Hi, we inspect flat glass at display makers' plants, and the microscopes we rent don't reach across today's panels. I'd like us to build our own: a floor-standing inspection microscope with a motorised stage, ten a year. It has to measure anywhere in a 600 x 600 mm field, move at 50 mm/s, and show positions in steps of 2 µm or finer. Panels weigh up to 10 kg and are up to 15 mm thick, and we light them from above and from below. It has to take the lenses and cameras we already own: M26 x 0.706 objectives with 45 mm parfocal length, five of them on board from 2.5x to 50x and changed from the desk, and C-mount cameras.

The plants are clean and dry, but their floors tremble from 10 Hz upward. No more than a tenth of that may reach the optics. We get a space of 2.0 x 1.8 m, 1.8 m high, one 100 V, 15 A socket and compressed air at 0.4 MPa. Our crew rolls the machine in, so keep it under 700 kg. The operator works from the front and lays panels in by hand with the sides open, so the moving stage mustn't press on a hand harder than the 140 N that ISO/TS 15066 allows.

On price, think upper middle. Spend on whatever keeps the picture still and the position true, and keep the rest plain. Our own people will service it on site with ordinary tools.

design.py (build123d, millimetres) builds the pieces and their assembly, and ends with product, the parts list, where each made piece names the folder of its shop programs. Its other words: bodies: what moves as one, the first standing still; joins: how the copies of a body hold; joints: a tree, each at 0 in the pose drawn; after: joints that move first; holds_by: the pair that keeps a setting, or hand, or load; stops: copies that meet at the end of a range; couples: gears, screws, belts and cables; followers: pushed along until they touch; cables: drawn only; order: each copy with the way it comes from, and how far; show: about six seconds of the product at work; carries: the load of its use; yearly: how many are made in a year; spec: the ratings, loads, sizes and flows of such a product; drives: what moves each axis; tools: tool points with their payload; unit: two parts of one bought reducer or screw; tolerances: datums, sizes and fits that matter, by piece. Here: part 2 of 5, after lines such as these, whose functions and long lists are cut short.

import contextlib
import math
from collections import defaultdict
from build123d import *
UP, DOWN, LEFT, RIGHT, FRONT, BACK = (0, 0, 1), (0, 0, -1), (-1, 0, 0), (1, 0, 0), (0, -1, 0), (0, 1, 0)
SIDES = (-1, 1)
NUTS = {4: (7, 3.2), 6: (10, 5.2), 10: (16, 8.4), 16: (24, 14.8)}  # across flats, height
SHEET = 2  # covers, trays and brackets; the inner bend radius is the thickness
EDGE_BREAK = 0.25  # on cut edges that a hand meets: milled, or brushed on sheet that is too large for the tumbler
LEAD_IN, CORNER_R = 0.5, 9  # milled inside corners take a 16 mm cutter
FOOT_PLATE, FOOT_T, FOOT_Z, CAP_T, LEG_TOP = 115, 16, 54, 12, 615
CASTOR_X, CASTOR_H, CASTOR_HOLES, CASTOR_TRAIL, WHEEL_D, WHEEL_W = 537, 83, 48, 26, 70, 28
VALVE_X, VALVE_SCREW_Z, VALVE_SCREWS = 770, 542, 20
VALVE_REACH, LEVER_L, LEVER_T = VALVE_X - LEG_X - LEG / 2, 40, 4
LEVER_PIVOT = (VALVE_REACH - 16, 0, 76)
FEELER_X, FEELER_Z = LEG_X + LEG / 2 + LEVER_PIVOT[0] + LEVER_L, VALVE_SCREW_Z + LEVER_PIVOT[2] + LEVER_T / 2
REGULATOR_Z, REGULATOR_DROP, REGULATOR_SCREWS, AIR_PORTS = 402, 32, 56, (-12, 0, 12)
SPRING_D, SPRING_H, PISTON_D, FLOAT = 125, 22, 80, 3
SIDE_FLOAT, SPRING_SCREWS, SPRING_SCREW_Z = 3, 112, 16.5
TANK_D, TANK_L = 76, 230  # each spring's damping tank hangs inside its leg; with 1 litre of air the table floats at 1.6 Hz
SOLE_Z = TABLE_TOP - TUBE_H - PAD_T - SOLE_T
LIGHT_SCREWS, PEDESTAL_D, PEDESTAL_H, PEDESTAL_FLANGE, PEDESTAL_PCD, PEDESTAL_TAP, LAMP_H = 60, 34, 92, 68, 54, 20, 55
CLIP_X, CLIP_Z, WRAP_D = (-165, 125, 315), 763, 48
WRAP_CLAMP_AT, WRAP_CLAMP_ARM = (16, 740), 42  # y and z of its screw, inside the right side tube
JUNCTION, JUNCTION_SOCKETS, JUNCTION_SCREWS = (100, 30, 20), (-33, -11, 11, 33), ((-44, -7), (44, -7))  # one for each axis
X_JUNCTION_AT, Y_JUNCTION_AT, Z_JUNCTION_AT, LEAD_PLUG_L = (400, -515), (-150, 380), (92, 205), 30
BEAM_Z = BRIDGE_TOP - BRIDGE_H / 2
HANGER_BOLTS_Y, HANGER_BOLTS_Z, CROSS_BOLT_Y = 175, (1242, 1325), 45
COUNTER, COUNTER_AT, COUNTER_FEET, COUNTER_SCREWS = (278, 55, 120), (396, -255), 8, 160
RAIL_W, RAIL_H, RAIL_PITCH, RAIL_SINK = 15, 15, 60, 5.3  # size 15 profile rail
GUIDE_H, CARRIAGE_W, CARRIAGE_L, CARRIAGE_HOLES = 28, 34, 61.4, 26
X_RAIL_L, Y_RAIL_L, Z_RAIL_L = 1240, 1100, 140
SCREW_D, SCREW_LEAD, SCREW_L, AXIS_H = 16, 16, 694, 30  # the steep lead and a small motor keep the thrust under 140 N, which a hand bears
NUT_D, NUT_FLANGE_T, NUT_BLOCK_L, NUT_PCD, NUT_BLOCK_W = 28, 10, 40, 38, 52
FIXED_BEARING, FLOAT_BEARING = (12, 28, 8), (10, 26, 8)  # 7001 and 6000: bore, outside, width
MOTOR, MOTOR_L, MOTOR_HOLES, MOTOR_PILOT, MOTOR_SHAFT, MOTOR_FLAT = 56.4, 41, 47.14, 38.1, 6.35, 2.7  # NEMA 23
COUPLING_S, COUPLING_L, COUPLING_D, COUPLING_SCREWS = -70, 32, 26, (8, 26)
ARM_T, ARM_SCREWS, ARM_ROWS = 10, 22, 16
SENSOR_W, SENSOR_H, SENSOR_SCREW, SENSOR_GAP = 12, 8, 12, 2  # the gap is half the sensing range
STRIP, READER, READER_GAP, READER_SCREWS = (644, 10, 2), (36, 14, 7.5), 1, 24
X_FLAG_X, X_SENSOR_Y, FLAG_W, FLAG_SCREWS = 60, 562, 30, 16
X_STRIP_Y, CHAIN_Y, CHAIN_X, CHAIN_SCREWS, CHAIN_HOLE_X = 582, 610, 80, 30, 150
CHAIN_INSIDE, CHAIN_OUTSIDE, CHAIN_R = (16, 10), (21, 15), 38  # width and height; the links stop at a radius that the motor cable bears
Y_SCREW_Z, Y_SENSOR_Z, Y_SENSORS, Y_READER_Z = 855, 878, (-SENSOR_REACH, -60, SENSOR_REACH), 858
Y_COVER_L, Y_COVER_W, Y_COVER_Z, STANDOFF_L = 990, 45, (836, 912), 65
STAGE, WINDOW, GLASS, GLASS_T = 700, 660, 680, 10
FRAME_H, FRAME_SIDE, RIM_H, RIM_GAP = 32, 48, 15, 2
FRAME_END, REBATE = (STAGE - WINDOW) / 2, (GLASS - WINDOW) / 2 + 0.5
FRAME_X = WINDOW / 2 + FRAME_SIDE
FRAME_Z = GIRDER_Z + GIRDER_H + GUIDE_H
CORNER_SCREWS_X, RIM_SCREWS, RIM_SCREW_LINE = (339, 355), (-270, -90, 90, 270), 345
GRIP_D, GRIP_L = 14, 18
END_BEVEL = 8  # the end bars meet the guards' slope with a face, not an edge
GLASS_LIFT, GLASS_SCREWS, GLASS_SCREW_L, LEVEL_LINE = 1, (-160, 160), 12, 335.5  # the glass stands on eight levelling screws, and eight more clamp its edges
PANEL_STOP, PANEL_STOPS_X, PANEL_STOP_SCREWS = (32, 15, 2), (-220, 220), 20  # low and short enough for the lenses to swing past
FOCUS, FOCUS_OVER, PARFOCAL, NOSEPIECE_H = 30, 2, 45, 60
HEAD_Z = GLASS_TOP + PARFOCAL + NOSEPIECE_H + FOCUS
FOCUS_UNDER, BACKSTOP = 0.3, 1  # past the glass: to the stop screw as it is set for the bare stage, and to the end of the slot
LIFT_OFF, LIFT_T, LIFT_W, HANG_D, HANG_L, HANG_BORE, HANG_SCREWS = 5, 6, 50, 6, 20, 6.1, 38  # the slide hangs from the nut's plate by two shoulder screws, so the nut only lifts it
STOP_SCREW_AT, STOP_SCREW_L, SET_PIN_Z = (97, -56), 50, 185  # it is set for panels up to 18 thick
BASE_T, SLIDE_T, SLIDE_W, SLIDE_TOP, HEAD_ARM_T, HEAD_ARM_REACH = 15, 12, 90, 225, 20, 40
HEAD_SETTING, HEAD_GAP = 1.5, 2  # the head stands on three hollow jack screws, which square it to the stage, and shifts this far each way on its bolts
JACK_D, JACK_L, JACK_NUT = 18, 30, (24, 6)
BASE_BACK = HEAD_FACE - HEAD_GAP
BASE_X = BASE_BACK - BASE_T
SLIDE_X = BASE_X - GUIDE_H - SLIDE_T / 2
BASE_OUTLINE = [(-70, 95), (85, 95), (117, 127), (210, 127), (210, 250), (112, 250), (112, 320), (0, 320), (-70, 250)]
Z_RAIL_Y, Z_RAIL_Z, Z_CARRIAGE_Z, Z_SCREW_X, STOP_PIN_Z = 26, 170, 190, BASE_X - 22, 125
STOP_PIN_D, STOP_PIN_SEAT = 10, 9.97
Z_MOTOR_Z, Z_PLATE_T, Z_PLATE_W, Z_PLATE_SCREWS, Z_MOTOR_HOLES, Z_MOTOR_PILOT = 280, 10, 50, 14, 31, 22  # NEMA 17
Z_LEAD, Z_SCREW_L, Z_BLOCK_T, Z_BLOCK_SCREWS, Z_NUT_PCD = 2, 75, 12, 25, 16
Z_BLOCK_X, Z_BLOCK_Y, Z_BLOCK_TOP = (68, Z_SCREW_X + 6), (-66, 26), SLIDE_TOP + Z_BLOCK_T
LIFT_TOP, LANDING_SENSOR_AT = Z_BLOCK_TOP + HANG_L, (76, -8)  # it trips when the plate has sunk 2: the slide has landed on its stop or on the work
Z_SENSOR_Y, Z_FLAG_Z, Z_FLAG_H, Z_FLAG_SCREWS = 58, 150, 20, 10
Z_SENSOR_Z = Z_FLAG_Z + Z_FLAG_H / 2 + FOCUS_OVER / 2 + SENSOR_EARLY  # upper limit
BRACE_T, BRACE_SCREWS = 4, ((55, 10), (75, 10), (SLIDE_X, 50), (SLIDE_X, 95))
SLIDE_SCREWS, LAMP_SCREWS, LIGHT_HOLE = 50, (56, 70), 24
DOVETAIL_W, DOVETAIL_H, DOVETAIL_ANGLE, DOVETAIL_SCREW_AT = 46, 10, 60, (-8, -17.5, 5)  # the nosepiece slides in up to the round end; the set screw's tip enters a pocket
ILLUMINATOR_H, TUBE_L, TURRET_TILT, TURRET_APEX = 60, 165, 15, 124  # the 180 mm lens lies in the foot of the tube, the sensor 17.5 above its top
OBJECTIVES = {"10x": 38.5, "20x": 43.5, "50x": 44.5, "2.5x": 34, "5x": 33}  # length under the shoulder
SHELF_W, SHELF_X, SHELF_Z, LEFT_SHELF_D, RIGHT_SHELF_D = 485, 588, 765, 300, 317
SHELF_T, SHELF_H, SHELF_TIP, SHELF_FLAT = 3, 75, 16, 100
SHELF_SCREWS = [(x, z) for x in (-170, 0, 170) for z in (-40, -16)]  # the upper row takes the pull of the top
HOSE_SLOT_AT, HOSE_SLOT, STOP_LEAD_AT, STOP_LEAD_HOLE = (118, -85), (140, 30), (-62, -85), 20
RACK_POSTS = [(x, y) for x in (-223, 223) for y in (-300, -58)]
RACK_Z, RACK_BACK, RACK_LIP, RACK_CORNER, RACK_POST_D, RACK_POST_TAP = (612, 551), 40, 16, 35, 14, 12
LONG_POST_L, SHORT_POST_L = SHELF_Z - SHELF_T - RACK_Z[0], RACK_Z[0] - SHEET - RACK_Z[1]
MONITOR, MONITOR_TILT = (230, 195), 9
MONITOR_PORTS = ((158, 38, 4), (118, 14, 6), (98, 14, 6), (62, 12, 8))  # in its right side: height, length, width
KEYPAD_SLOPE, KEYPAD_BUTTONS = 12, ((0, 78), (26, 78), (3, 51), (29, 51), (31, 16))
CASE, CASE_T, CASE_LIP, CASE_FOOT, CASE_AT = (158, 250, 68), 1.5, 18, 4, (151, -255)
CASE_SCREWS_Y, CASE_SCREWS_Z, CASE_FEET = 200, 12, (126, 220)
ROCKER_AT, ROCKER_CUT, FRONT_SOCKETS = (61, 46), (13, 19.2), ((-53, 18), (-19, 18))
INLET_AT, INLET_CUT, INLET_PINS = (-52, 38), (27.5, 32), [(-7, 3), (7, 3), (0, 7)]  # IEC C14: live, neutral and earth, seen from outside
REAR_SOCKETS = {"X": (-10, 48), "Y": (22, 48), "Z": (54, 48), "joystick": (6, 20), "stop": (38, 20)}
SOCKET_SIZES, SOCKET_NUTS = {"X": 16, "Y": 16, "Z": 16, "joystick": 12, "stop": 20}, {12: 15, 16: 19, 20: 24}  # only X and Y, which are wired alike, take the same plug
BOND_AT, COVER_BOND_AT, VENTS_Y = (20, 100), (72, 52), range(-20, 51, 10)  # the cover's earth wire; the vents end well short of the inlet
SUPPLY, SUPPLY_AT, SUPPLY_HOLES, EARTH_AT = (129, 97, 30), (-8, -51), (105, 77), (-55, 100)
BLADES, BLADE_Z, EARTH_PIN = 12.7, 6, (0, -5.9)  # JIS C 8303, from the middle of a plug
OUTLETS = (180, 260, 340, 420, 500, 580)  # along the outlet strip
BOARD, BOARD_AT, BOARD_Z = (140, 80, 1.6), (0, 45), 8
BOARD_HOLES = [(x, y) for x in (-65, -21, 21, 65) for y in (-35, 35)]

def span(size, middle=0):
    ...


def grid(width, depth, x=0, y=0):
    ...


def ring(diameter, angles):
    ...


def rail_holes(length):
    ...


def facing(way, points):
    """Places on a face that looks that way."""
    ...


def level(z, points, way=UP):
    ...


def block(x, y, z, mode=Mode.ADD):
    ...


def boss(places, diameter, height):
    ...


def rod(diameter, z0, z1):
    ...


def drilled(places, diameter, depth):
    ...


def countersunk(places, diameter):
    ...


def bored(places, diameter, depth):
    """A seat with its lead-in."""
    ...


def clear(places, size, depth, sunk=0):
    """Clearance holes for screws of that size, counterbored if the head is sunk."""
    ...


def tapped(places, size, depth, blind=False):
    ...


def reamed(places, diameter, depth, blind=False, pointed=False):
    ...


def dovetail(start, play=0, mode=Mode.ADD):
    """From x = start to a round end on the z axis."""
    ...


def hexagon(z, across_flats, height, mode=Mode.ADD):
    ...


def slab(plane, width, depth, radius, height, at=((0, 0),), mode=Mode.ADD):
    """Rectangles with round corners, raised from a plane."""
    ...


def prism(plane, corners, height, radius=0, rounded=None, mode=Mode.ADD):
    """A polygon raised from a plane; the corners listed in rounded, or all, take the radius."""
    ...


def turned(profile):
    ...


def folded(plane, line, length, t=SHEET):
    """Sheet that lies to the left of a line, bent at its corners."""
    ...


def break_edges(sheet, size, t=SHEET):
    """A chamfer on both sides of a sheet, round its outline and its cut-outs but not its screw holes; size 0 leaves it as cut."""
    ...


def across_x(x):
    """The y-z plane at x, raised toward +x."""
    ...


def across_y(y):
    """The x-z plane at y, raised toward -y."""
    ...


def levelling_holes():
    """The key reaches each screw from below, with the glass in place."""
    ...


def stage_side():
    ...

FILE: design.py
def make_stage_right_bar():
    with BuildPart() as part:
        stage_side()
        tapped(facing(FRONT, [(x, -FRAME_SIDE, z) for x, z in grid(ARM_SCREWS, ARM_ROWS, 0, FRAME_H / 2)]), 5, 12, blind=True)
    return part.part


def make_stage_end_bar():
    with BuildPart() as part:
        block(span(2 * FRAME_X), (-FRAME_END, 0), (0, FRAME_H))
        chamfer(part.edges().filter_by(Axis.X).group_by(Axis.Z)[0].sort_by(Axis.Y)[0], END_BEVEL)
        levelling_holes()
        clear(facing(FRONT, [(s * x, -FRAME_END, FRAME_H / 2) for s in SIDES for x in CORNER_SCREWS_X]), 5, FRAME_END, sunk=6)
        tapped(level(FRAME_H, [(x, WINDOW / 2 - RIM_SCREW_LINE) for x in RIM_SCREWS]), 3, 10, blind=True)
        for s in SIDES:
            tapped(facing((s, 0, 0), [(s * FRAME_X, -FRAME_END / 2, FRAME_H / 2)]), 5, 9, blind=True)
    return part.part


def make_stage_rim():
    length, ledge, line = (RIM_GAP - WINDOW / 2, STAGE / 2), RIM_H - GLASS_T - GLASS_LIFT, WINDOW / 2 - RIM_SCREW_LINE
    with BuildPart() as part:
        block(length, (-FRAME_END, 0), (0, RIM_H))
        block(length, (-REBATE, 0), (ledge, RIM_H), Mode.SUBTRACT)  # rebate for the glass
        clear(level(RIM_H, [(x, line) for x in RIM_SCREWS]), 3, RIM_H, sunk=3.5)
        clear(level(ledge, [(x, WINDOW / 2 - LEVEL_LINE) for x in GLASS_SCREWS]), 4, ledge)
        tapped(facing(FRONT, [(x, -FRAME_END, RIM_H - GLASS_T / 2) for x in GLASS_SCREWS]), 4, FRAME_END - REBATE)
        tapped(level(RIM_H, [(x, line) for stop in PANEL_STOPS_X for x in span(PANEL_STOP_SCREWS, stop)]), 3, 8, blind=True)
    return part.part


def make_panel_stop():
    width, reach, t = PANEL_STOP
    with BuildPart() as part:
        slab(Plane.XY, width, reach, 4, t, at=[(0, reach / 2 - FRAME_END)])
        clear(level(t, [(x, WINDOW / 2 - RIM_SCREW_LINE) for x in span(PANEL_STOP_SCREWS)]), 3, t)
    return part.part


def make_stage_grip():
    with BuildPart() as part:
        rod(GRIP_D, 0, GRIP_L)
        chamfer(part.edges().group_by(Axis.Z)[-1], 1)
        clear([Pos(0, 0, GRIP_L)], 5, GRIP_L)
    return part.part


def make_y_flag():
    drop = FRAME_Z + FRAME_H / 2 - Y_SENSOR_Z
    with BuildPart() as part:
        slab(across_x(0), FLAG_W, drop + 16, 2, SHEET, at=[(0, -drop / 2)])
        clear(facing(RIGHT, [(SHEET, y, 0) for y in span(FLAG_SCREWS)]), 4, SHEET)
    return part.part


# ================================================================== focus unit, drawn from the optical axis at the arm's underside
def head_bolts():
    """By thread: into the bracket, and into the cross tube."""
    return {8: [(HANGER_BOLTS_Y, z - HEAD_Z) for z in HANGER_BOLTS_Z], 6: [(CROSS_BOLT_Y, BEAM_Z - HEAD_Z)]}


def make_focus_base():
    face = lambda points: facing(LEFT, [(BASE_X, y, z) for y, z in points])
    with BuildPart() as part:
        prism(across_x(BASE_X), BASE_OUTLINE, BASE_T, CORNER_R)
        for points in head_bolts().values():
            tapped(face(points), JACK_D, BASE_T)
        clear(face([(y, Z_MOTOR_Z - Z_PLATE_T / 2) for y in span(Z_PLATE_SCREWS)]), 4, BASE_T)
        tapped(face([(s * Z_RAIL_Y, Z_RAIL_Z + z) for s in SIDES for z in rail_holes(Z_RAIL_L)]), 4, BASE_T)
        tapped(face([(Z_SENSOR_Y, Z_SENSOR_Z - SENSOR_SCREW)]), 3, 7, blind=True)
        tapped(face([(Z_JUNCTION_AT[0] + y, Z_JUNCTION_AT[1] + x) for x, y in JUNCTION_SCREWS]), 4, 8, blind=True)
        reamed(face([(0, STOP_PIN_Z), (STOP_SCREW_AT[1], SET_PIN_Z)]), STOP_PIN_SEAT, BASE_T)
        countersunk(facing(RIGHT, [(BASE_BACK, y, Z_MOTOR_Z - Z_PLATE_T / 2) for y in span(Z_PLATE_SCREWS)]), 9)
    return part.part


def make_focus_motor_plate():
    with BuildPart() as part:
        block((Z_SCREW_X - 23, BASE_X), span(Z_PLATE_W), (Z_MOTOR_Z - Z_PLATE_T, Z_MOTOR_Z))
        bored([Pos(Z_SCREW_X, 0, Z_MOTOR_Z)], Z_MOTOR_PILOT + 0.1, Z_PLATE_T)
        clear(level(Z_MOTOR_Z, grid(Z_MOTOR_HOLES, Z_MOTOR_HOLES, Z_SCREW_X)), 3, Z_PLATE_T)
        tapped(facing(RIGHT, [(BASE_X, y, Z_MOTOR_Z - Z_PLATE_T / 2) for y in span(Z_PLATE_SCREWS)]), 4, 7, blind=True)
    return part.part


def make_focus_slide():
    front, down = SLIDE_X - SLIDE_T / 2, FOCUS + BACKSTOP
    with BuildPart() as part:
        block(span(SLIDE_T, SLIDE_X), span(SLIDE_W), (HEAD_ARM_T, SLIDE_TOP))
        slab(across_x(front), STOP_PIN_D + 1, down + FOCUS_OVER + STOP_PIN_D, (STOP_PIN_D + 1) / 2, SLIDE_T, at=[(0, STOP_PIN_Z + (down - FOCUS_OVER) / 2)], mode=Mode.SUBTRACT)
        clear(facing(LEFT, [(front, y, z) for s in SIDES for y, z in grid(CARRIAGE_HOLES, CARRIAGE_HOLES, s * Z_RAIL_Y, Z_CARRIAGE_Z)]), 4, SLIDE_T)
        tapped(level(SLIDE_TOP, [(SLIDE_X, y) for y in span(Z_BLOCK_SCREWS)]), 4, 10, blind=True)
        tapped(level(HEAD_ARM_T, [(SLIDE_X, y) for y in span(SLIDE_SCREWS)], DOWN), 5, 17, blind=True)
        tapped(facing(BACK, [(SLIDE_X, SLIDE_W / 2, z) for z in span(Z_FLAG_SCREWS, Z_FLAG_Z)]), 3, 8, blind=True)
        for s in SIDES:
            tapped(facing((0, s, 0), [(x, s * SLIDE_W / 2, z) for x, z in BRACE_SCREWS[2:]]), 4, 10, blind=True)
    return part.part


def make_focus_nut_block():
    with BuildPart() as part:
        block(Z_BLOCK_X, Z_BLOCK_Y, (SLIDE_TOP, Z_BLOCK_TOP))
        clear([Pos(Z_SCREW_X, 0, Z_BLOCK_TOP)], 8, Z_BLOCK_T)
        clear(level(Z_BLOCK_TOP, [(SLIDE_X, y) for y in span(Z_BLOCK_SCREWS)]), 4, Z_BLOCK_T)
        tapped(level(Z_BLOCK_TOP, [(Z_SCREW_X, y) for y in span(HANG_SCREWS)]), 5, Z_BLOCK_T)
        tapped(level(Z_BLOCK_TOP, [(LANDING_SENSOR_AT[0], LANDING_SENSOR_AT[1] + SENSOR_SCREW)]), 3, Z_BLOCK_T)
        tapped(level(Z_BLOCK_TOP, [STOP_SCREW_AT]), 6, Z_BLOCK_T)
    return part.part


def make_lift_plate():
    """Drawn from the screw's axis; its tail covers the landing sensor."""
    half, tail, heel = LIFT_W / 2, Z_BLOCK_X[0] - Z_SCREW_X, Z_BLOCK_X[1] - Z_SCREW_X
    with BuildPart() as part:
        prism(Plane.XY, [(tail, -half), (heel, -half), (heel, -15), (13, -8), (13, 8), (heel, 15), (heel, half), (tail, half)], LIFT_T, 2)
        drilled([Pos(0, 0, LIFT_T)], 10.5, LIFT_T)
        tapped(level(LIFT_T, ring(Z_NUT_PCD, range(45, 360, 90))), 3, LIFT_T)
        reamed(level(LIFT_T, [(0, y) for y in span(HANG_SCREWS)]), HANG_BORE, LIFT_T)
    return part.part


def make_head_arm():
    with BuildPart() as part:
        block((-HEAD_ARM_REACH, SLIDE_X + SLIDE_T / 2), span(SLIDE_W), (0, HEAD_ARM_T))
        dovetail(-HEAD_ARM_REACH, mode=Mode.SUBTRACT)
        drilled([Pos(0, 0, HEAD_ARM_T)], LIGHT_HOLE, HEAD_ARM_T)
        clear(level(0, grid(*LAMP_SCREWS), DOWN), 4, HEAD_ARM_T, sunk=5)
        clear(level(0, [(SLIDE_X, y) for y in span(SLIDE_SCREWS)], DOWN), 5, HEAD_ARM_T)
        tapped(facing(FRONT, [(DOVETAIL_SCREW_AT[0], -SLIDE_W / 2, DOVETAIL_SCREW_AT[2])]), 5, SLIDE_W / 2)
        for s in SIDES:
            tapped(facing((0, s, 0), [(x, s * SLIDE_W / 2, z) for x, z in BRACE_SCREWS[:2]]), 4, 10, blind=True)
    return part.part


def make_head_brace():
    back, toe, top = SLIDE_X + SLIDE_T / 2, BRACE_SCREWS[0][0] - 10, BRACE_SCREWS[-1][1] + 12
    with BuildPart() as part:
        prism(across_y(0), [(toe, 0), (back, 0), (back, top), (back - SLIDE_T - 2, top), (toe, HEAD_ARM_T)], BRACE_T, 3)
        clear(facing(BACK, [(x, 0, z) for x, z in BRACE_SCREWS]), 4, BRACE_T)
    return part.part


def make_z_flag():
    toe, side = BASE_X - SENSOR_H - SENSOR_GAP, SLIDE_W / 2
    with BuildPart() as part:
        folded(Plane.XY.offset(Z_FLAG_Z - Z_FLAG_H / 2), [(SLIDE_X - SLIDE_T / 2, side), (toe, side), (toe, Z_SENSOR_Y + 6)], Z_FLAG_H)
        clear(facing(FRONT, [(SLIDE_X, side, z) for z in span(Z_FLAG_SCREWS, Z_FLAG_Z)]), 3, SHEET)
    return part.part


# ================================================================== shelves and rack, drawn from the middle of the top rear edge
def shelf(depth):
    half, back = SHELF_W / 2, -2 * SHELF_T
    folded(across_y(back), [(half, -SHELF_H), (half, 0), (-half, 0), (-half, -SHELF_H)], depth + back, SHELF_T)
    prism(across_x(-half), [(-depth, -SHELF_TIP), (-depth, -SHELF_H), (-SHELF_FLAT, -SHELF_H)], SHELF_W, mode=Mode.SUBTRACT)  # the sides taper into gussets
    for x in span(SHELF_W - SHELF_T):
        block(span(SHELF_T, x), (back, 0), (-SHELF_H, 2 * back))  # their heels bear on the table
    folded(across_x(-back - half), [(0, -SHELF_H), (0, 0), (2 * back, 0)], SHELF_W + 2 * back, SHELF_T)
    clear(facing(BACK, [(x, 0, z) for x, z in SHELF_SCREWS]), 6, SHELF_T)


def make_left_shelf(edge_break=EDGE_BREAK):
    with BuildPart() as part:
        shelf(LEFT_SHELF_D)
        slab(Plane.XY.offset(-SHELF_T), *HOSE_SLOT, HOSE_SLOT[1] / 2, SHELF_T, at=[HOSE_SLOT_AT], mode=Mode.SUBTRACT)
        drilled(level(0, [STOP_LEAD_AT]), STOP_LEAD_HOLE, SHELF_T)
        break_edges(part, edge_break, SHELF_T)
    return part.part


def make_right_shelf(edge_break=EDGE_BREAK):
    with BuildPart() as part:
        shelf(RIGHT_SHELF_D)
        clear(level(0, RACK_POSTS), 6, SHELF_T)
        slab(Plane.XY.offset(-SHELF_T), *HOSE_SLOT, HOSE_SLOT[1] / 2, SHELF_T, at=[(0, HOSE_SLOT_AT[1])], mode=Mode.SUBTRACT)  # for the leads
        break_edges(part, edge_break, SHELF_T)
    return part.part


def make_rack_plate(edge_break=EDGE_BREAK):
    half, depth = SHELF_W / 2, RIGHT_SHELF_D - RACK_BACK
    with BuildPart() as part:
        slab(Plane.XY.offset(-SHEET), SHELF_W - 6 * SHEET, depth - 6 * SHEET, 3, SHEET, at=[(0, -RACK_BACK - depth / 2)])
        folded(across_y(-RACK_BACK - RACK_CORNER), [(half, -RACK_LIP), (half, 0), (-half, 0), (-half, -RACK_LIP)], depth - 2 * RACK_CORNER)
        folded(across_x(RACK_CORNER - half), [(-RACK_BACK, -RACK_LIP), (-RACK_BACK, 0), (-RIGHT_SHELF_D, 0), (-RIGHT_SHELF_D, -RACK_LIP)], SHELF_W - 2 * RACK_CORNER)
        clear(level(0, RACK_POSTS), 6, SHEET)
        break_edges(part, edge_break)
    return part.part


def rack_post(length):
    with BuildPart() as part:
        rod(RACK_POST_D, 0, length)
        chamfer(part.edges().filter_by(GeomType.CIRCLE), LEAD_IN)
        tapped([Pos(0, 0, length), *level(0, [(0, 0)], DOWN)], 6, RACK_POST_TAP, blind=True)
    return part.part


def make_long_post():
    return rack_post(LONG_POST_L)


def make_short_post():
    return rack_post(SHORT_POST_L)


# ================================================================== stage controller, drawn from the middle of its underside
def make_case_base(edge_break=EDGE_BREAK):
    width, depth, height = CASE[0] - 2 * CASE_T, CASE[1], CASE[2] - CASE_T - 0.5
    inner, front, rear = width - 4 * CASE_T, across_y(CASE_T - depth / 2), across_y(depth / 2)
    with BuildPart() as part:
        folded(across_x(-inner / 2), [(-depth / 2, height), (-depth / 2, 0), (depth / 2, 0), (depth / 2, height)], inner, CASE_T)
        folded(across_y(depth / 2 - 2 * CASE_T), [(-width / 2, CASE_LIP), (-width / 2, 0), (width / 2, 0), (width / 2, CASE_LIP)], depth - 4 * CASE_T, CASE_T)
        for s in SIDES:
            drilled(facing((s, 0, 0), [(s * width / 2, y, CASE_SCREWS_Z) for y in span(CASE_SCREWS_Y)]), 4.2, CASE_T)  # self-clinching nuts
        slab(front, *ROCKER_CUT, 0.3, CASE_T, at=[ROCKER_AT], mode=Mode.SUBTRACT)
        slab(rear, *INLET_CUT, 1, CASE_T, at=[INLET_AT], mode=Mode.SUBTRACT)
        drilled(facing(FRONT, [(x, -depth / 2, z) for x, z in FRONT_SOCKETS]), 12.2, CASE_T)
        for name, (x, z) in REAR_SOCKETS.items():
            drilled(facing(BACK, [(x, depth / 2, z)]), SOCKET_SIZES[name] + 0.2, CASE_T)
        clear(level(CASE_T, grid(*SUPPLY_HOLES, *SUPPLY_AT)), 3, CASE_T)
        clear(level(CASE_T, [EARTH_AT, BOND_AT]), 4, CASE_T)
        drilled([Pos(BOARD_AT) * hole for hole in level(CASE_T, BOARD_HOLES)], 4.2, CASE_T)  # self-clinching standoffs
        break_edges(part, edge_break, CASE_T)
    return part.part


def make_case_cover(edge_break=EDGE_BREAK):
    width, depth, height = CASE
    with BuildPart() as part:
        folded(across_y(depth / 2), [(width / 2, 1), (width / 2, height), (-width / 2, height), (-width / 2, 1)], depth, CASE_T)
        slab(across_x(-width / 2), 3, 24, 1.5, width, at=[(y, 40) for y in VENTS_Y], mode=Mode.SUBTRACT)  # vents
        clear(facing(LEFT, [(-width / 2, *COVER_BOND_AT)]), 4, CASE_T)  # earth stud
        for s in SIDES:
            clear(facing((s, 0, 0), [(s * width / 2, y, CASE_SCREWS_Z) for y in span(CASE_SCREWS_Y)]), 3, CASE_T)
        break_edges(part, edge_break, CASE_T)
    return part.part


def make_driver_board():
    with BuildPart() as part:
        block(span(BOARD[0]), span(BOARD[1]), (0, BOARD[2]))
        drilled(level(BOARD[2], BOARD_HOLES), 3.2, BOARD[2])
    return part.part


# ================================================================== bought: fasteners
def shank(size, length):
    tip = 0.12 * size
    turned([(0, 0), (size / 2, 0), (size / 2, tip - length), (size / 2 - tip, -length), (0, -length)])


def make_cap_screw(size, length):  # ISO 4762
    head, key = {3: (5.5, 2.5), 4: (7, 3), 5: (8.5, 4), 6: (10, 5), 8: (13, 6), 10: (16, 8)}[size]
    with BuildPart() as part:
        rod(head, 0, size)
        chamfer(part.edges().group_by(Axis.Z)[-1], size / 10)
        shank(size, length)
        hexagon(0.45 * size, key, size, Mode.SUBTRACT)
    return part.part


def make_button_screw(size, length):  # ISO 7380
    head, key, height = 1.9 * size, {3: 2, 4: 2.5, 5: 3, 6: 4}[size], 0.55 * size
    with BuildPart() as part:
        turned([(0, 0), (head / 2, 0), (head / 2, 0.15 * height), (0.45 * head, 0.4 * height), (0.35 * head, 0.75 * height), (0.21 * head, height), (0, height)])
        shank(size, length)
        hexagon(0.3 * height, key, size, Mode.SUBTRACT)
    return part.part


def make_countersunk_screw(size, length):  # ISO 10642
    head = 2.24 * size
    with BuildPart() as part:
        turned([(0, 0), (head / 2, 0), (0, -head / 2)])
        shank(size, length)
        hexagon(-0.45 * size, 2.5, size, Mode.SUBTRACT)
    return part.part


def make_hex_bolt(size, length):  # ISO 4017
    key, height = {8: (13, 5.3), 10: (16, 6.4)}[size]
    with BuildPart() as part:
        hexagon(0, key, height)
        shank(size, length)
    return part.part


def make_set_screw(size, length):  # ISO 4026
    with BuildPart() as part:
        shank(size, length)
        hexagon(-size / 2, size / 2, size, Mode.SUBTRACT)
    return part.part


def make_stud(size, length):
    with BuildPart() as part:
        shank(size, length)
    return part.part


def hex_nut(bore, key, height):
    with BuildPart() as part:
        hexagon(0, key, height)
        drilled([Pos(0, 0, height)], bore, height)
    return part.part


def make_nut(size):  # ISO 4032
    return hex_nut(size, *NUTS[size])


def sleeve(outside, bore, length):
    with BuildPart() as part:
        rod(outside, 0, length)
        drilled([Pos(0, 0, length)], bore, length)
    return part.part


def make_clinch_nut():
    with BuildPart() as part:
        rod(6.3, 0, 1.5)
        rod(4.2, -0.9, 0)
        drilled([Pos(0, 0, 1.5)], 3, 2.4)
    return part.part


def dowel(diameter, length):  # ISO 2338
    with BuildPart() as part:
        rod(diameter, 0, length)
        chamfer(part.edges().filter_by(GeomType.CIRCLE), diameter / 10)
    return part.part


def make_stop_pin():
    return dowel(STOP_PIN_D, 50)


def make_shoulder_screw():  # ISO 7379
    with BuildPart() as part:
        rod(10, 0, 4.5)
        rod(HANG_D - 0.02, -HANG_L, 0)
        shank(5, HANG_L + 9.5)
        hexagon(2, 3, 3, Mode.SUBTRACT)
    return part.part


def make_stop_screw():  # DIN 653
    with BuildPart() as part:
        rod(24, 0, 5)
        chamfer(part.edges().filter_by(GeomType.CIRCLE), LEAD_IN)
        shank(6, STOP_SCREW_L)
    return part.part


def make_stop_screw_nut():  # DIN 466
    with BuildPart() as part:
        rod(24, 7.8, 13.8)
        chamfer(part.edges().filter_by(GeomType.CIRCLE), LEAD_IN)
        rod(12, 0, 7.8)
        drilled([Pos(0, 0, 13.8)], 6, 13.8)
    return part.part


def make_jack_screw():
    with BuildPart() as part:
        rod(JACK_D, 0, JACK_L)
        for s in SIDES:  # spanner flats
            block(span(2, s * (JACK_D / 2 - 0.5)), span(JACK_D), (JACK_L - 5, JACK_L), Mode.SUBTRACT)
        drilled([Pos(0, 0, JACK_L)], 8 + 2 * HEAD_SETTING, JACK_L)
    return part.part


def make_cover_standoff():
    with BuildPart() as part:
        hexagon(0, 8, STANDOFF_L)
        shank(4, 8)
        tapped([Pos(0, 0, STANDOFF_L)], 4, 10)
    return part.part


EXTERNAL_CIRCLIP_T = 1  # ring thickness
EXTERNAL_CIRCLIP_LUG = 3.3  # height of the lugs, across the ring
EXTERNAL_CIRCLIP_B = 1.8  # ring's width opposite the gap
EXTERNAL_CIRCLIP_HOLE = 1.5  # plier holes
EXTERNAL_CIRCLIP_WIDE = 3.0  # width of a lug, along the ring
EXTERNAL_CIRCLIP_GROOVE = 9.6  # groove diameter
EXTERNAL_CIRCLIP_GAP = 2.4  # gap between the lugs, fitted


def make_external_circlip_ring():
    inner = EXTERNAL_CIRCLIP_GROOVE / 2  # it sits on the groove's floor
    across = EXTERNAL_CIRCLIP_GAP / 2 + EXTERNAL_CIRCLIP_WIDE / 2  # from the middle to a plier hole
    with BuildPart() as ring:
        with BuildSketch() as flat:
            with Locations((0, 0.2 * EXTERNAL_CIRCLIP_B)):
                Circle(inner + 0.8 * EXTERNAL_CIRCLIP_B)  # off centre: the ring thins towards its lugs
            with Locations((-across, -0.6 * inner), (across, -0.6 * inner)):
                Rectangle(EXTERNAL_CIRCLIP_WIDE, inner + EXTERNAL_CIRCLIP_LUG, align=(Align.CENTER, Align.MAX))
            Circle(inner + EXTERNAL_CIRCLIP_LUG, mode=Mode.INTERSECT)
            Circle(inner, mode=Mode.SUBTRACT)
            Rectangle(EXTERNAL_CIRCLIP_GAP, inner + 2 * EXTERNAL_CIRCLIP_LUG, align=(Align.CENTER, Align.MAX), mode=Mode.SUBTRACT)
            fillet(flat.vertices(), 0.15 * EXTERNAL_CIRCLIP_B)
            down = math.sqrt((inner + EXTERNAL_CIRCLIP_LUG - EXTERNAL_CIRCLIP_HOLE) ** 2 - across**2)
            with Locations((-across, -down), (across, -down)):
                Circle(EXTERNAL_CIRCLIP_HOLE / 2, mode=Mode.SUBTRACT)  # for the pliers
        extrude(amount=EXTERNAL_CIRCLIP_T)
    return ring.part


# ================================================================== bought: under the table
def make_levelling_foot():
    with BuildPart() as part:
        turned([(0, 0), (27, 0), (28, 2), (28, 12), (22, 19), (12, 22), (0, 22)])
        hexagon(22, 24, 10)
        rod(16, 32, 100)
    return part.part


def make_castor_fork():
    axle = WHEEL_D / 2 - CASTOR_H
    with BuildPart() as part:
        slab(Plane.XY.offset(-3), 62, 62, 5, 3)
        clear(level(0, grid(CASTOR_HOLES, CASTOR_HOLES)), 6, 3)
        rod(44, -11, -3)
        for y in (-WHEEL_W / 2 - 0.5, WHEEL_W / 2 + 4):
            prism(across_y(y), [(15, -10), (-28, -10), (-CASTOR_TRAIL - 10, axle - 6), (-CASTOR_TRAIL + 7, axle - 9)], 3.5, 5, (2, 3))
        boss(facing(BACK, [(-CASTOR_TRAIL, -WHEEL_W / 2 - 4, axle)]), 10, WHEEL_W + 8)
    return part.part


def make_castor_wheel():
    with BuildPart() as part:
        rod(WHEEL_D, *span(WHEEL_W))
        fillet(part.edges().filter_by(GeomType.CIRCLE), 5)
        rod(18, *span(WHEEL_W + 0.9))
        drilled([Pos(0, 0, WHEEL_W)], 10.1, 2 * WHEEL_W)
    return part.part


def make_air_spring():
    with BuildPart() as part:
        rod(SPRING_D, 0, SPRING_H)
        fillet(part.edges().group_by(Axis.Z)[-1], 3)
        rod(TANK_D, -TANK_L, 0)
        chamfer(part.edges().group_by(Axis.Z)[0], 1)
        drilled([Pos(0, 0, -2)], TANK_D - 4, TANK_L - 4)
        drilled([Pos(0, 0, 4)], 1, 6)  # damping orifice
        clear(level(SPRING_H, ring(SPRING_SCREWS, (0, 180))), 5, SPRING_H, sunk=SPRING_H - SPRING_SCREW_Z)
        drilled([Pos(0, 0, SPRING_H)], PISTON_D + 2 * SIDE_FLOAT, SPRING_H - 4)
        drilled([Pos(0, 0, 10 + 2 * FLOAT)], 100, 6 + 2 * FLOAT)  # air chamber
        boss(facing(BACK, [(0, SPRING_D / 2 - 2, SPRING_H / 2)]), 10, 14)  # push-in fitting for 6 mm tube
    return part.part


def make_air_piston():
    top = SOLE_Z - LEG_TOP
    with BuildPart() as part:
        rod(PISTON_D, 4 + FLOAT, top)
        rod(100 - 2 * SIDE_FLOAT, 4 + FLOAT, 10 + FLOAT)
        tapped([Pos(0, 0, top)], 10, 16)
    return part.part

def make_air_diaphragm():
    return sleeve(PISTON_D + 2 * SIDE_FLOAT, PISTON_D + 0.1, 4)


def make_levelling_valve():
    x, _, z = LEVER_PIVOT
    with BuildPart() as part:
        block((0, 3), span(40), (-12, 50))
        block((0, VALVE_REACH), span(24), (28, 42))
        slab(Plane.XY.offset(20), 38, 36, 4, 48, at=[(VALVE_REACH, 0)])
        for seam in (32, 54):  # seams of the three housing plates
            slab(Plane.XY.offset(seam), 40, 38, 4, 4, at=[(VALVE_REACH, 0)])
        for s in SIDES:  # fittings in and out, and the ears of the lever
            boss(facing((0, s, 0), [(VALVE_REACH, s * 18, 45)]), 10, 12)
            slab(across_y(s * 8.6 + 1.5), 8, 16, 4, 3, at=[(x, z - 4)])
        boss(facing(BACK, [(x, -10, z)]), 3, 20)
        clear(facing(RIGHT, [(3, y, 0) for y in span(VALVE_SCREWS)]), 5, 3)
    return part.part


def make_valve_lever():
    with BuildPart() as part:
        block((0, LEVER_L + 8), span(14), span(LEVER_T))
        boss(facing(BACK, [(0, -7, 0)]), 7, 14)
        drilled(facing(BACK, [(0, 7, 0)]), 3.05, 14)
    return part.part


def make_valve_feeler():  # it sets the floating height, and only touches the valve's lever
    with BuildPart() as part:
        shank(6, SOLE_Z - FEELER_Z)
        rod(20, -17, -13)
        rod(6, 0, 10)
    return part.part


def make_filter_regulator():
    with BuildPart() as part:
        block(span(72), (0, 3), (-REGULATOR_DROP - 8, 12))
        slab(Plane.XY.offset(-22), 40, 40, 5, 44, at=[(0, 23)])
        boss([Pos(0, 23, 22)], 28, 28)  # setting knob
        boss(level(-22, [(0, 23)], DOWN), 32, 62)  # filter bowl
        boss(facing(BACK, [(0, 43, 0)]), 14, 14)
        boss(facing(BACK, [(0, 57, 0)]), 42, 22)  # gauge
        boss(facing(RIGHT, [(20, 23, 0)]) + facing(LEFT, [(-20, 23, z) for z in AIR_PORTS]), 10, 12)  # push-in fittings: one in, three out
        clear(facing(BACK, [(x, 3, -REGULATOR_DROP) for x in span(REGULATOR_SCREWS)]), 5, 3)
    return part.part


def make_hose_fitting(*ways):
    with BuildPart() as part:
        slab(Plane.XY, 28, 20, 3, 3)
        rod(12, 3, 20)
        boss([Location(Plane((0, 0, 14), z_dir=way)) for way in ways], 11, 22)
    return part.part


def make_slot_grommet():
    length, width = HOSE_SLOT
    with BuildPart() as part:
        slab(Plane.XY.offset(-SHELF_T), length, width, width / 2, SHELF_T)
        for z in (0, -SHELF_T - 1.5):
            slab(Plane.XY.offset(z), length + 5, width + 5, (width + 5) / 2, 1.5)
        slab(Plane.XY.offset(-SHELF_T - 1.5), length - 5, width - 5, (width - 5) / 2, SHELF_T + 3, mode=Mode.SUBTRACT)
    return part.part


def make_tie_base():
    with BuildPart() as part:
        slab(across_y(0), 25, 25, 2, 4)
        block(span(25), (-3, -1.2), span(5), Mode.SUBTRACT)
    return part.part


def make_wrap_clamp():
    centre = facing(BACK, [(WRAP_CLAMP_ARM, -10, WRAP_D / 2 + 2)])
    with BuildPart() as part:
        block((-9, WRAP_CLAMP_ARM), span(20), (0, 3))
        boss(centre, WRAP_D + 4, 20)
        drilled([centre[0] * Pos(0, 0, 20)], WRAP_D + 1, 20)
        clear([Pos(0, 0, 3)], 6, 3)
    return part.part


def make_junction_box():
    length, width, height = JUNCTION
    with BuildPart() as part:
        slab(Plane.XY, length, width, 3, height)
        boss(facing(BACK, [(x, width / 2, height / 2) for x in JUNCTION_SOCKETS]), 8, 7)
        boss(facing(RIGHT, [(length / 2, 0, height / 2)]), 16, 8)
        clear(level(height, JUNCTION_SCREWS), 4, height)
    return part.part


def make_lead_plug():  # M8
    with BuildPart() as part:
        turned([(4, 0), (5, 0), (5, 8), (4.5, 9), (4.5, LEAD_PLUG_L - 8), (3, LEAD_PLUG_L), (0, LEAD_PLUG_L), (0, 5), (4, 5)])
    return part.part


def make_socket_cap():  # M8
    with BuildPart() as part:
        turned([(4, 0), (5, 0), (5, 7), (0, 7), (0, 5), (4, 5)])
    return part.part


def make_cable_clip():
    with BuildPart() as part:
        slab(across_y(0), 30, 28, 4, 2)
        slab(across_y(-2), 24, 22, 3, 14)
        block(span(30), (-14, -2), span(16), Mode.SUBTRACT)
    return part.part


# ================================================================== bought: guides, screws, motors and sensors
def rail_section(length, play=0, mode=Mode.ADD):
    w, waist, h = RAIL_W / 2 + play, RAIL_W / 2 - 2 + play, RAIL_H + play
    half = [(w, 0), (w, 6.8), (waist, 8.7), (waist, 10.2), (w, 12), (w, h - 0.8), (w - 0.8, h)]
    prism(across_x(-length / 2), half + [(-y, z) for y, z in half[::-1]], length, mode=mode)


def make_rail(length):
    with BuildPart() as part:
        rail_section(length)
        holes = level(RAIL_H, [(x, 0) for x in rail_holes(length)])
        clear(holes, 4, RAIL_H)
        drilled(holes, 7.5, RAIL_SINK)
    return part.part


def make_carriage():
    with BuildPart() as part:
        block(span(39.4), span(CARRIAGE_W), (4.3, GUIDE_H))
        block(span(CARRIAGE_L), span(CARRIAGE_W - 1), (4.3, GUIDE_H - 1))  # end caps with their wipers
        rail_section(CARRIAGE_L, 0.05, Mode.SUBTRACT)
        tapped(level(GUIDE_H, grid(CARRIAGE_HOLES, CARRIAGE_HOLES)), 4, 6)
    return part.part


def make_ball_screw():
    with BuildPart() as part:
        rod(SCREW_D, 0, SCREW_L)
        chamfer(part.edges().filter_by(GeomType.CIRCLE), LEAD_IN)
        rod(FIXED_BEARING[0], -36, 0)
        rod(10, -51, -36)
        block(span(10), (4.5, 5), (-51, -38), Mode.SUBTRACT)  # flat for the coupling's set screw
        rod(FLOAT_BEARING[0], SCREW_L, SCREW_L + FLOAT_BEARING[2])
        rod(9.6, SCREW_L, SCREW_L + FLOAT_BEARING[2] + 1.1)  # circlip groove
        rod(FLOAT_BEARING[0], SCREW_L + FLOAT_BEARING[2] + 1.1, SCREW_L + 11)
    return part.part


def make_ball_nut():
    with BuildPart() as part:
        rod(48, -NUT_FLANGE_T, 0)
        block(span(48), span(40), (-NUT_FLANGE_T, 0), Mode.INTERSECT)
        rod(NUT_D, 0, NUT_BLOCK_L)
        chamfer(part.edges().group_by(Axis.Z)[-1], LEAD_IN)
        drilled([Pos(0, 0, NUT_BLOCK_L)], SCREW_D + 0.1, NUT_BLOCK_L + NUT_FLANGE_T)
        clear(level(0, ring(NUT_PCD, range(45, 360, 90))), 5, NUT_FLANGE_T)
    return part.part


def make_inner_ring(bearing):
    return sleeve(bearing[0] + 5.1, bearing[0], bearing[2])


def make_outer_ring(bearing):
    with BuildPart() as part:
        rod(bearing[1], 0, bearing[2])
        chamfer(part.edges().filter_by(GeomType.CIRCLE), 0.3)
        drilled([Pos(0, 0, bearing[2])], bearing[0] + 5.2, bearing[2])
    return part.part


def make_bearing_nut():
    return hex_nut(FIXED_BEARING[0], 19, 8)


def make_coupling():
    with BuildPart() as part:
        rod(COUPLING_D, 0, 14)
        rod(COUPLING_D - 6, 14, COUPLING_L - 14)  # disc pack
        rod(COUPLING_D, COUPLING_L - 14, COUPLING_L)
        drilled([Pos(0, 0, COUPLING_L)], MOTOR_SHAFT, COUPLING_L)
        drilled([Pos(0, 0, COUPLING_L)], 10, 14)
        tapped(facing(BACK, [(0, COUPLING_D / 2, z) for z in COUPLING_SCREWS]), 4, COUPLING_D / 2)
    return part.part


def chamfered_square(side, corner, z0, z1):
    a, b = side / 2, side / 2 - corner
    prism(Plane.XY.offset(z0), [(a, -b), (a, b), (b, a), (-b, a), (-a, b), (-a, -b), (-b, -a), (b, -a)], z1 - z0)


def make_stage_motor():
    with BuildPart() as part:
        chamfered_square(MOTOR, 3, -5, 0)
        chamfered_square(MOTOR, 15, -MOTOR_L, -5)
        rod(MOTOR_PILOT, 0, 1.6)
        drilled([Pos(0, 0, 1.6)], MOTOR_SHAFT + 0.1, 32)
        drilled(level(0, grid(MOTOR_HOLES, MOTOR_HOLES)), 5.1, 5)
        block(span(16), span(8), (-MOTOR_L - 6, -MOTOR_L))  # keyed socket for the lead
    return part.part


def make_motor_shaft():
    with BuildPart() as part:
        rod(MOTOR_SHAFT, -30, 21)
        block(span(MOTOR_SHAFT), (MOTOR_FLAT, MOTOR_SHAFT), (6, 21), Mode.SUBTRACT)
    return part.part


def make_focus_motor():
    with BuildPart() as part:
        chamfered_square(42.3, 4.5, -40, 0)
        rod(Z_MOTOR_PILOT, 0, 2)
        drilled([Pos(0, 0, 2)], 8.1, 32)
        tapped(level(0, grid(Z_MOTOR_HOLES, Z_MOTOR_HOLES)), 3, 4.5)
        block(span(16), span(8), (-46, -40))  # keyed socket for the lead
    return part.part


def make_focus_screw():  # Tr8 x 2
    with BuildPart() as part:
        rod(8, -29.8, Z_SCREW_L)
        chamfer(part.edges().group_by(Axis.Z)[-1], 0.8)
    return part.part


def make_focus_nut():
    with BuildPart() as part:
        rod(22, 0, 3.5)
        rod(10.2, -10, 5)
        drilled([Pos(0, 0, 5)], 8.1, 15)
        clear(level(3.5, ring(Z_NUT_PCD, range(0, 360, 90))), 3, 3.5)
    return part.part


def make_sensor():
    with BuildPart() as part:
        slab(Plane.XY, 27, SENSOR_W, 1, SENSOR_H, at=[(8, 0)])
        clear([Pos(SENSOR_SCREW, 0, SENSOR_H)], 3, SENSOR_H, sunk=3.2)
    return part.part


def make_scale_strip():
    with BuildPart() as part:
        block(span(STRIP[0]), span(STRIP[1]), (0, STRIP[2]))
    return part.part


def make_scale_reader():
    with BuildPart() as part:
        slab(Plane.XY, *READER[:2], 1, READER[2])
        tapped(level(0, [(x, 0) for x in span(READER_SCREWS)], DOWN), 3, 5)
    return part.part


def make_chain_end():
    with BuildPart() as part:
        slab(Plane.XY, 24, CHAIN_SCREWS + 10, 2, 3)
        block(span(24), span(CHAIN_OUTSIDE[0]), (0, CHAIN_OUTSIDE[1]))
        block(span(24), span(CHAIN_INSIDE[0]), span(CHAIN_INSIDE[1], CHAIN_OUTSIDE[1] / 2), Mode.SUBTRACT)
        clear(level(3, [(0, y) for y in span(CHAIN_SCREWS)]), 4, 3)
    return part.part


# ================================================================== bought: optics
def make_stage_glass():
    with BuildPart() as part:
        block(span(GLASS), span(GLASS), (0, GLASS_T))
        chamfer(part.edges().group_by(Axis.Z)[-1], LEAD_IN)
    return part.part


def make_lower_lamp():
    with BuildPart() as part:
        rod(PEDESTAL_D, 0, LAMP_H)
        chamfer(part.edges().group_by(Axis.Z)[-1], 1.5)
        shank(16, 14)
        drilled([Pos(0, 0, LAMP_H)], 26, 4)  # condenser lens
    return part.part


def make_illuminator():
    with BuildPart() as part:
        slab(Plane.XY, 70, 225, 5, ILLUMINATOR_H, at=[(0, 67.5)])
        chamfer(part.edges().group_by(Axis.Z)[-1], 3)
        for y, z in ((0, 46), (70, 22), (120, 22)):  # sliders of analyser, polariser and colour filter
            block((-47, -35), span(24, y), span(6, z))
        boss(facing(FRONT, [(0, -45, 24)]), 10, 14)  # bright and dark field knob
        drilled([Pos(0, 0, ILLUMINATOR_H)], 24, ILLUMINATOR_H)
        drilled([Pos(0, 0, ILLUMINATOR_H)], 42, 8)
        tapped(level(0, grid(*LAMP_SCREWS), DOWN), 4, 12)
    return part.part


def make_lamp_house():
    with BuildPart() as part:
        slab(Plane.XY.offset(-12), 80, 90, 6, 92, at=[(0, 225)])
        for x in range(-28, 29, 8):  # cooling slots
            block(span(3, x), (192, 258), (68, 80), Mode.SUBTRACT)
    return part.part


def make_camera_tube():
    with BuildPart() as part:
        turned([(10, -6), (21, -6), (21, 0), (29, 0), (29, 14), (21, 22), (21, TUBE_L - 14), (17, TUBE_L - 10), (17, TUBE_L), (12.7, TUBE_L), (12.7, TUBE_L + 4), (10, TUBE_L + 4)])  # C-mount on top
    return part.part


def make_camera():
    with BuildPart() as part:
        slab(Plane.XY, 56, 56, 8, 48)
        chamfer(part.edges().group_by(Axis.Z)[-1], 2)
        drilled(level(0, [(0, 0)], DOWN), 25.4, 17.5)  # C-mount
    return part.part


def turret_seats():
    """The objectives' shoulders, seen from the point where their axes meet."""
    return [Rot(0, 0, 72 * k) * Rot(-TURRET_TILT, 0, 0) * Pos(0, 0, -TURRET_APEX) for k in range(len(OBJECTIVES))]


def make_nosepiece_housing():
    tilted = Pos(0, 0, TURRET_APEX - NOSEPIECE_H) * Rot(TURRET_TILT, 0, 0)
    with BuildPart() as part:
        rod(52, -32.5, 0)
        dovetail(-19, 0.05)
        drilled(facing(BACK, [DOVETAIL_SCREW_AT]), 5.2, 8)
        with Locations(tilted):
            rod(108, -100.9, -86)
            block((-76, -48), span(30), (-100, -80))  # gear motor and position sensors
        drilled([tilted * Pos(0, 0, -90)], 12.1, 11)
        drilled([Pos(0, 0, DOVETAIL_H)], 22, 56)
    return part.part


def make_nosepiece_turret():
    seats = [seat * Rot(180, 0, 0) for seat in turret_seats()]
    with BuildPart() as part:
        turned([(0, -122), (10, -122), (52, -111), (52, -101), (6, -101), (6, -90.1), (0, -90.1)])
        boss(turret_seats(), 32, 8)
        drilled(seats, 26, 6)  # M26 x 0.706
        drilled(seats, 18, 26)
    return part.part


def make_objective(length):
    with BuildPart() as part:
        turned([(8, 5), (13, 5), (13, 0), (15.5, 0), (15.5, -8), (14.5, -8), (14.5, 10 - length), (9, -length), (0, -length), (0, 3), (8, 3)])
    return part.part


# ================================================================== bought: boxes, most drawn from the middle of their lower front edge
def cased(width, depth, height, radius=2, feet=4):
    slab(across_y(depth), width, height - feet, radius, depth, at=[(0, (height + feet) / 2)])
    boss(level(0, grid(width - 24, depth - 30, 0, depth / 2)), 12, feet)


def make_counter():
    width, depth, height = COUNTER
    with BuildPart() as part:
        slab(across_y(depth), width, height, 8, depth, at=[(0, COUNTER_FEET + height / 2)])
        chamfer(part.faces().sort_by(Axis.Y)[0].edges(), 2)
        feet = [(x, depth / 2) for x in span(COUNTER_SCREWS)]
        slab(Plane.XY, 30, depth - 10, 4, COUNTER_FEET, at=feet)
        tapped(level(0, feet, DOWN), 4, 10)
        slab(across_y(2), 106, 26, 2, 2, at=[(-68, z) for z in (38, 69, 100)], mode=Mode.SUBTRACT)  # display windows
        slab(across_y(1), 20, 56, 2, 1, at=[(116, 50)], mode=Mode.SUBTRACT)
    return part.part


def make_counter_key():
    with BuildPart() as part:
        slab(across_y(0), 11, 8, 2, 1.5)
    return part.part


def monitor_plane(depth=0):
    """The screen's plane, leaning back; its z points at the operator."""
    return Plane(Pos(0, 0, 6) * Rot(90 - MONITOR_TILT, 0, 0)).offset(-depth)


def make_monitor_frame():
    width, height = MONITOR
    with BuildPart() as part:
        slab(monitor_plane(14), width, height, 10, 14, at=[(0, height / 2)])
        slab(monitor_plane(14), 192, 164, 6, 14, at=[(0, height / 2 + 2)], mode=Mode.SUBTRACT)
        slab(monitor_plane(), 8, 14, 2, 2, at=[(-106, 145), (-106, 167)])  # keys
        slab(monitor_plane(12), 12, 14, 2, 14, at=[(width / 2 - 4, z) for z in (88, 114, 146)])  # these wrap round the edge
    return part.part


def make_monitor_body():
    width, height = MONITOR
    with BuildPart() as part:
        slab(monitor_plane(34), width - 4, height - 4, 10, 20, at=[(0, height / 2 + 1)])
        slab(monitor_plane(14), 192, 164, 6, 14, at=[(0, height / 2 + 2)])
        slab(monitor_plane(1), 166, 124, 1, 1, at=[(0, height / 2 + 5)], mode=Mode.SUBTRACT)
        for z, length, gap in MONITOR_PORTS:  # card slot, USB sockets and power key
            slab(monitor_plane(24 + gap / 2), 16, length, 1, gap, at=[(width / 2 - 2, z)], mode=Mode.SUBTRACT)
        slab(Plane.XY, 180, 110, 8, 3.5, at=[(0, 63)])  # foot
        prism(across_x(-40), [(32, 3), (100, 3), (45, 100)], 80)
    return part.part


def make_monitor_screen():
    with BuildPart() as part:
        slab(monitor_plane(1), 166, 124, 1, 0.8, at=[(0, MONITOR[1] / 2 + 5)])
    return part.part


def make_joystick_base():
    with BuildPart() as part:
        prism(across_x(-55), [(0, 3), (165, 3), (165, 49), (88, 49), (0, 22)], 110, 4)
        boss(level(0, grid(86, 135, 0, 82)), 12, 3)
    return part.part


def make_joystick_lever():
    with BuildPart() as part:
        turned([(0, 0), (25, 0), (25, 3), (16, 5), (20, 10), (14, 14), (18, 19), (12, 23), (14, 28), (6, 34), (6.5, 71), (4, 75), (0, 75)])  # bellows and stick
    return part.part


def make_mouse():
    with BuildPart() as part:
        with BuildSketch():
            Ellipse(27, 50)
        with BuildSketch(Plane.XY.offset(14)):
            Ellipse(27, 49)
        with BuildSketch(Plane.XY.offset(27)):
            with Locations((0, 8)):
                Ellipse(14, 26)
        loft()
    return part.part


def make_stop_box():
    with BuildPart() as part:
        slab(Plane.XY, 80, 95, 3, 72)
        chamfer(part.edges().group_by(Axis.Z)[-1], 1.5)
        boss(facing(BACK, [(0, 47.5, 24)]), 16, 14)  # cable gland
    return part.part


def make_stop_collar():
    with BuildPart() as part:
        rod(30, 0, 16)
    return part.part


def make_reset_button():
    with BuildPart() as part:
        turned([(0, 0), (14, 0), (14, 7), (11, 7), (11, 9), (0, 9)])
    return part.part


def make_stop_mushroom():
    with BuildPart() as part:
        turned([(0, 0), (12, 0), (20, 5), (20, 9), (14, 12), (0, 13)])
    return part.part


def keypad_plane():
    return Plane(Pos(0, 0, 3) * Rot(90 - KEYPAD_SLOPE, 0, 0))


def make_keypad():
    with BuildPart() as part:
        prism(across_x(-45), [(0, 3), (110, 3), (110, 100), (97 * math.tan(math.radians(KEYPAD_SLOPE)), 100)], 90, 4)
        boss(level(0, grid(66, 80, 0, 55)), 12, 3)
        slab(keypad_plane(), 5, 14, 1, 6, at=[(-23, 64)])  # toggle
    return part.part


def make_keypad_button():
    with BuildPart() as part:
        rod(17, 0, 4)
        fillet(part.edges().group_by(Axis.Z)[-1], 1.5)
    return part.part


def make_lamp_supply():
    with BuildPart() as part:
        cased(76, 185, 122)
        slab(across_y(1), 3, 10, 1, 1, at=[(x, z) for x in (-26, 26) for z in (58, 74, 90)], mode=Mode.SUBTRACT)  # level lamps
    return part.part


def make_nosepiece_controller():
    with BuildPart() as part:
        cased(140, 170, 37)
        for x, width in ((3, 24), (38, 17)):  # D-sub sockets
            slab(across_y(0), width + 8, 12, 2, 1, at=[(x, 20)])
            slab(across_y(4), width, 7, 2, 5, at=[(x, 20)], mode=Mode.SUBTRACT)
    return part.part


def make_led_dimmer():
    with BuildPart() as part:
        cased(90, 85, 43)
        boss(facing(FRONT, [(14, 0, 22)]), 18, 12)
        slab(across_y(0), 10, 4, 1, 4, at=[(-28, 18), (-28, 28)])
    return part.part


def make_box_switch():
    with BuildPart() as part:
        slab(Plane.XY, 14, 20, 1, 2)
        prism(across_x(-5), [(-8, 2), (8, 2), (8, 6), (0, 3.5), (-8, 3)], 10)
    return part.part


def make_box_knob():
    with BuildPart() as part:
        rod(14, 0, 12)
        chamfer(part.edges().group_by(Axis.Z)[-1], 1)
    return part.part


def make_outlet_strip():
    with BuildPart() as part:
        slab(across_y(735), 58, 24, 3, 735, at=[(0, 12)])
        slab(across_x(12), 1.47, 6.5, 0.2, 17, at=[(y + k, 12 + BLADE_Z) for y in OUTLETS for k in span(BLADES)], mode=Mode.SUBTRACT)  # JIS C 8303 earthed outlets
        drilled(facing(RIGHT, [(29, y, 12 + EARTH_PIN[1]) for y in OUTLETS]), 4.8, 21)
        boss(facing(RIGHT, [(29, 650, 12)]), 8, 6)  # earth terminal
    return part.part


def make_mains_plug():
    with BuildPart() as part:
        slab(across_x(0), 24, 22, 4, 22)
        boss(facing(RIGHT, [(22, 0, 0)]), 10, 12)
        slab(across_x(-16), 1.5, 6.3, 0.2, 16, at=[(y, BLADE_Z) for y in span(BLADES)])
        boss(facing(LEFT, [(0, *EARTH_PIN)]), 4.75, 20.6)
    return part.part


def make_mains_adapter():
    with BuildPart() as part:
        slab(across_y(130), 56, 36, 16, 130, at=[(0, 18)])
        slab(across_y(10), 24, 13, 4, 10, at=[(0, 18)], mode=Mode.SUBTRACT)
    return part.part


# ================================================================== bought: in the controller
def make_power_supply():
    length, width, height = SUPPLY
    with BuildPart() as part:
        block((-length / 2, length / 2 - 17), span(width), (0, height))
        block(span(length), span(width), (0, 2.5))
        block((length / 2 - 17, length / 2 - 2), span(68), (0, 17))  # terminals
        boss(level(17, [(length / 2 - 8.5, 9.5 * k) for k in range(-3, 4)]), 6.5, 2.5)
        drilled(level(height, [(12 * i - 8, 12 * j) for i in range(-3, 4) for j in range(-3, 4)]), 6, 2)
        tapped(level(0, grid(*SUPPLY_HOLES), DOWN), 3, 2)
    return part.part


ROCKER_SWITCH_L = 21  # rim length, in front of the panel
ROCKER_SWITCH_W = 15  # rim width
ROCKER_SWITCH_RIM = 2  # rim thickness
ROCKER_SWITCH_CUT_L = 19.2  # cut-out length
ROCKER_SWITCH_CUT_W = 13  # cut-out width
ROCKER_SWITCH_PANEL_MIN = 0.8  # thinnest panel
ROCKER_SWITCH_PANEL_MAX = 2.5  # thickest panel
ROCKER_SWITCH_DEPTH = 12.5  # body depth behind the panel's front, without the tabs
ROCKER_SWITCH_TILT = 10  # tilt of the rocker to either side
ROCKER_SWITCH_TAB_W = 4.8  # width of the push-on tabs
ROCKER_SWITCH_TAB_L = 7.5  # length of the tabs
ROCKER_SWITCH_TABS = [[0, 0], [7, 0]]  # tabs' places, x and y


def make_rocker_switch_housing():
    with BuildPart() as housing:
        with Locations((0, 0, ROCKER_SWITCH_RIM / 2)):
            Box(ROCKER_SWITCH_L, ROCKER_SWITCH_W, ROCKER_SWITCH_RIM)
        fillet(housing.edges().filter_by(Axis.Z), 1)
        chamfer(housing.faces().sort_by(Axis.Z)[-1].edges(), 0.5)
        with Locations((0, 0, -ROCKER_SWITCH_DEPTH / 2)):
            Box(ROCKER_SWITCH_CUT_L - 0.3, ROCKER_SWITCH_CUT_W - 0.3, ROCKER_SWITCH_DEPTH)
        with BuildSketch(Plane.XZ):  # snap wedges at both ends; their slopes take every panel thickness
            end = ROCKER_SWITCH_CUT_L / 2 - 0.2
            Polygon((end, -ROCKER_SWITCH_PANEL_MIN), (end + 0.75, -ROCKER_SWITCH_PANEL_MAX - 0.4), (end, -ROCKER_SWITCH_DEPTH * 0.65), align=None)
            mirror(about=Plane.YZ)
        extrude(amount=ROCKER_SWITCH_CUT_W * 0.22, both=True)
        with Locations((0, 0, -2.5 - ROCKER_SWITCH_L / 10)):  # well for the rocker
            Box(ROCKER_SWITCH_CUT_L - 2.3, ROCKER_SWITCH_CUT_W - 1.7, ROCKER_SWITCH_L, align=(Align.CENTER, Align.CENTER, Align.MIN), mode=Mode.SUBTRACT)
        with Locations(Location((0, 0, ROCKER_SWITCH_RIM / 2), (90, 0, 0))):
            Cylinder(0.65, ROCKER_SWITCH_CUT_W - 0.8, mode=Mode.SUBTRACT)  # the rocker's pivots snap in here
        with Locations(*[(x, y, -ROCKER_SWITCH_DEPTH - ROCKER_SWITCH_TAB_L / 2) for x, y in ROCKER_SWITCH_TABS]):
            Box(0.8, ROCKER_SWITCH_TAB_W, ROCKER_SWITCH_TAB_L)
        with Locations(*[Location((x, y, -ROCKER_SWITCH_DEPTH - ROCKER_SWITCH_TAB_L * 0.6), (0, 90, 0)) for x, y in ROCKER_SWITCH_TABS]):
            Cylinder(ROCKER_SWITCH_TAB_W / 7, 2, mode=Mode.SUBTRACT)
    return housing.part


def make_rocker_switch_rocker():
    r, slope = ROCKER_SWITCH_CUT_L / 2 - 1.3, math.tan(math.radians(ROCKER_SWITCH_TILT))
    top = ROCKER_SWITCH_RIM / 2 + 0.3  # height of the V's bottom above the pivot
    with BuildPart() as level:
        with BuildSketch(Plane.XZ):
            Circle(r)
            Polygon((0, top), (r, top + r * slope), (r, -2), (-r, -2), (-r, top + r * slope), align=None, mode=Mode.INTERSECT)
        extrude(amount=ROCKER_SWITCH_CUT_W / 2 - 1, both=True)
        with Locations(Location((0, 0, 0), (90, 0, 0))):
            Cylinder(0.6, ROCKER_SWITCH_CUT_W - 0.9)
        with BuildSketch(Plane(Location((0.55 * r, 0, top + 0.55 * r * slope), (0, -ROCKER_SWITCH_TILT, 0)))):
            Rectangle(r * 0.4, 0.6)  # I: on
        extrude(amount=-0.2, mode=Mode.SUBTRACT)
        with BuildSketch(Plane(Location((-0.55 * r, 0, top + 0.55 * r * slope), (0, ROCKER_SWITCH_TILT, 0)))):
            Circle(r * 0.2)  # O: off
            Circle(r * 0.2 - 0.5, mode=Mode.SUBTRACT)
        extrude(amount=-0.2, mode=Mode.SUBTRACT)
    with BuildPart() as rocker:
        with Locations(Location((0, 0, ROCKER_SWITCH_RIM / 2), (0, -ROCKER_SWITCH_TILT, 0))):
            add(level.part)
    return rocker.part
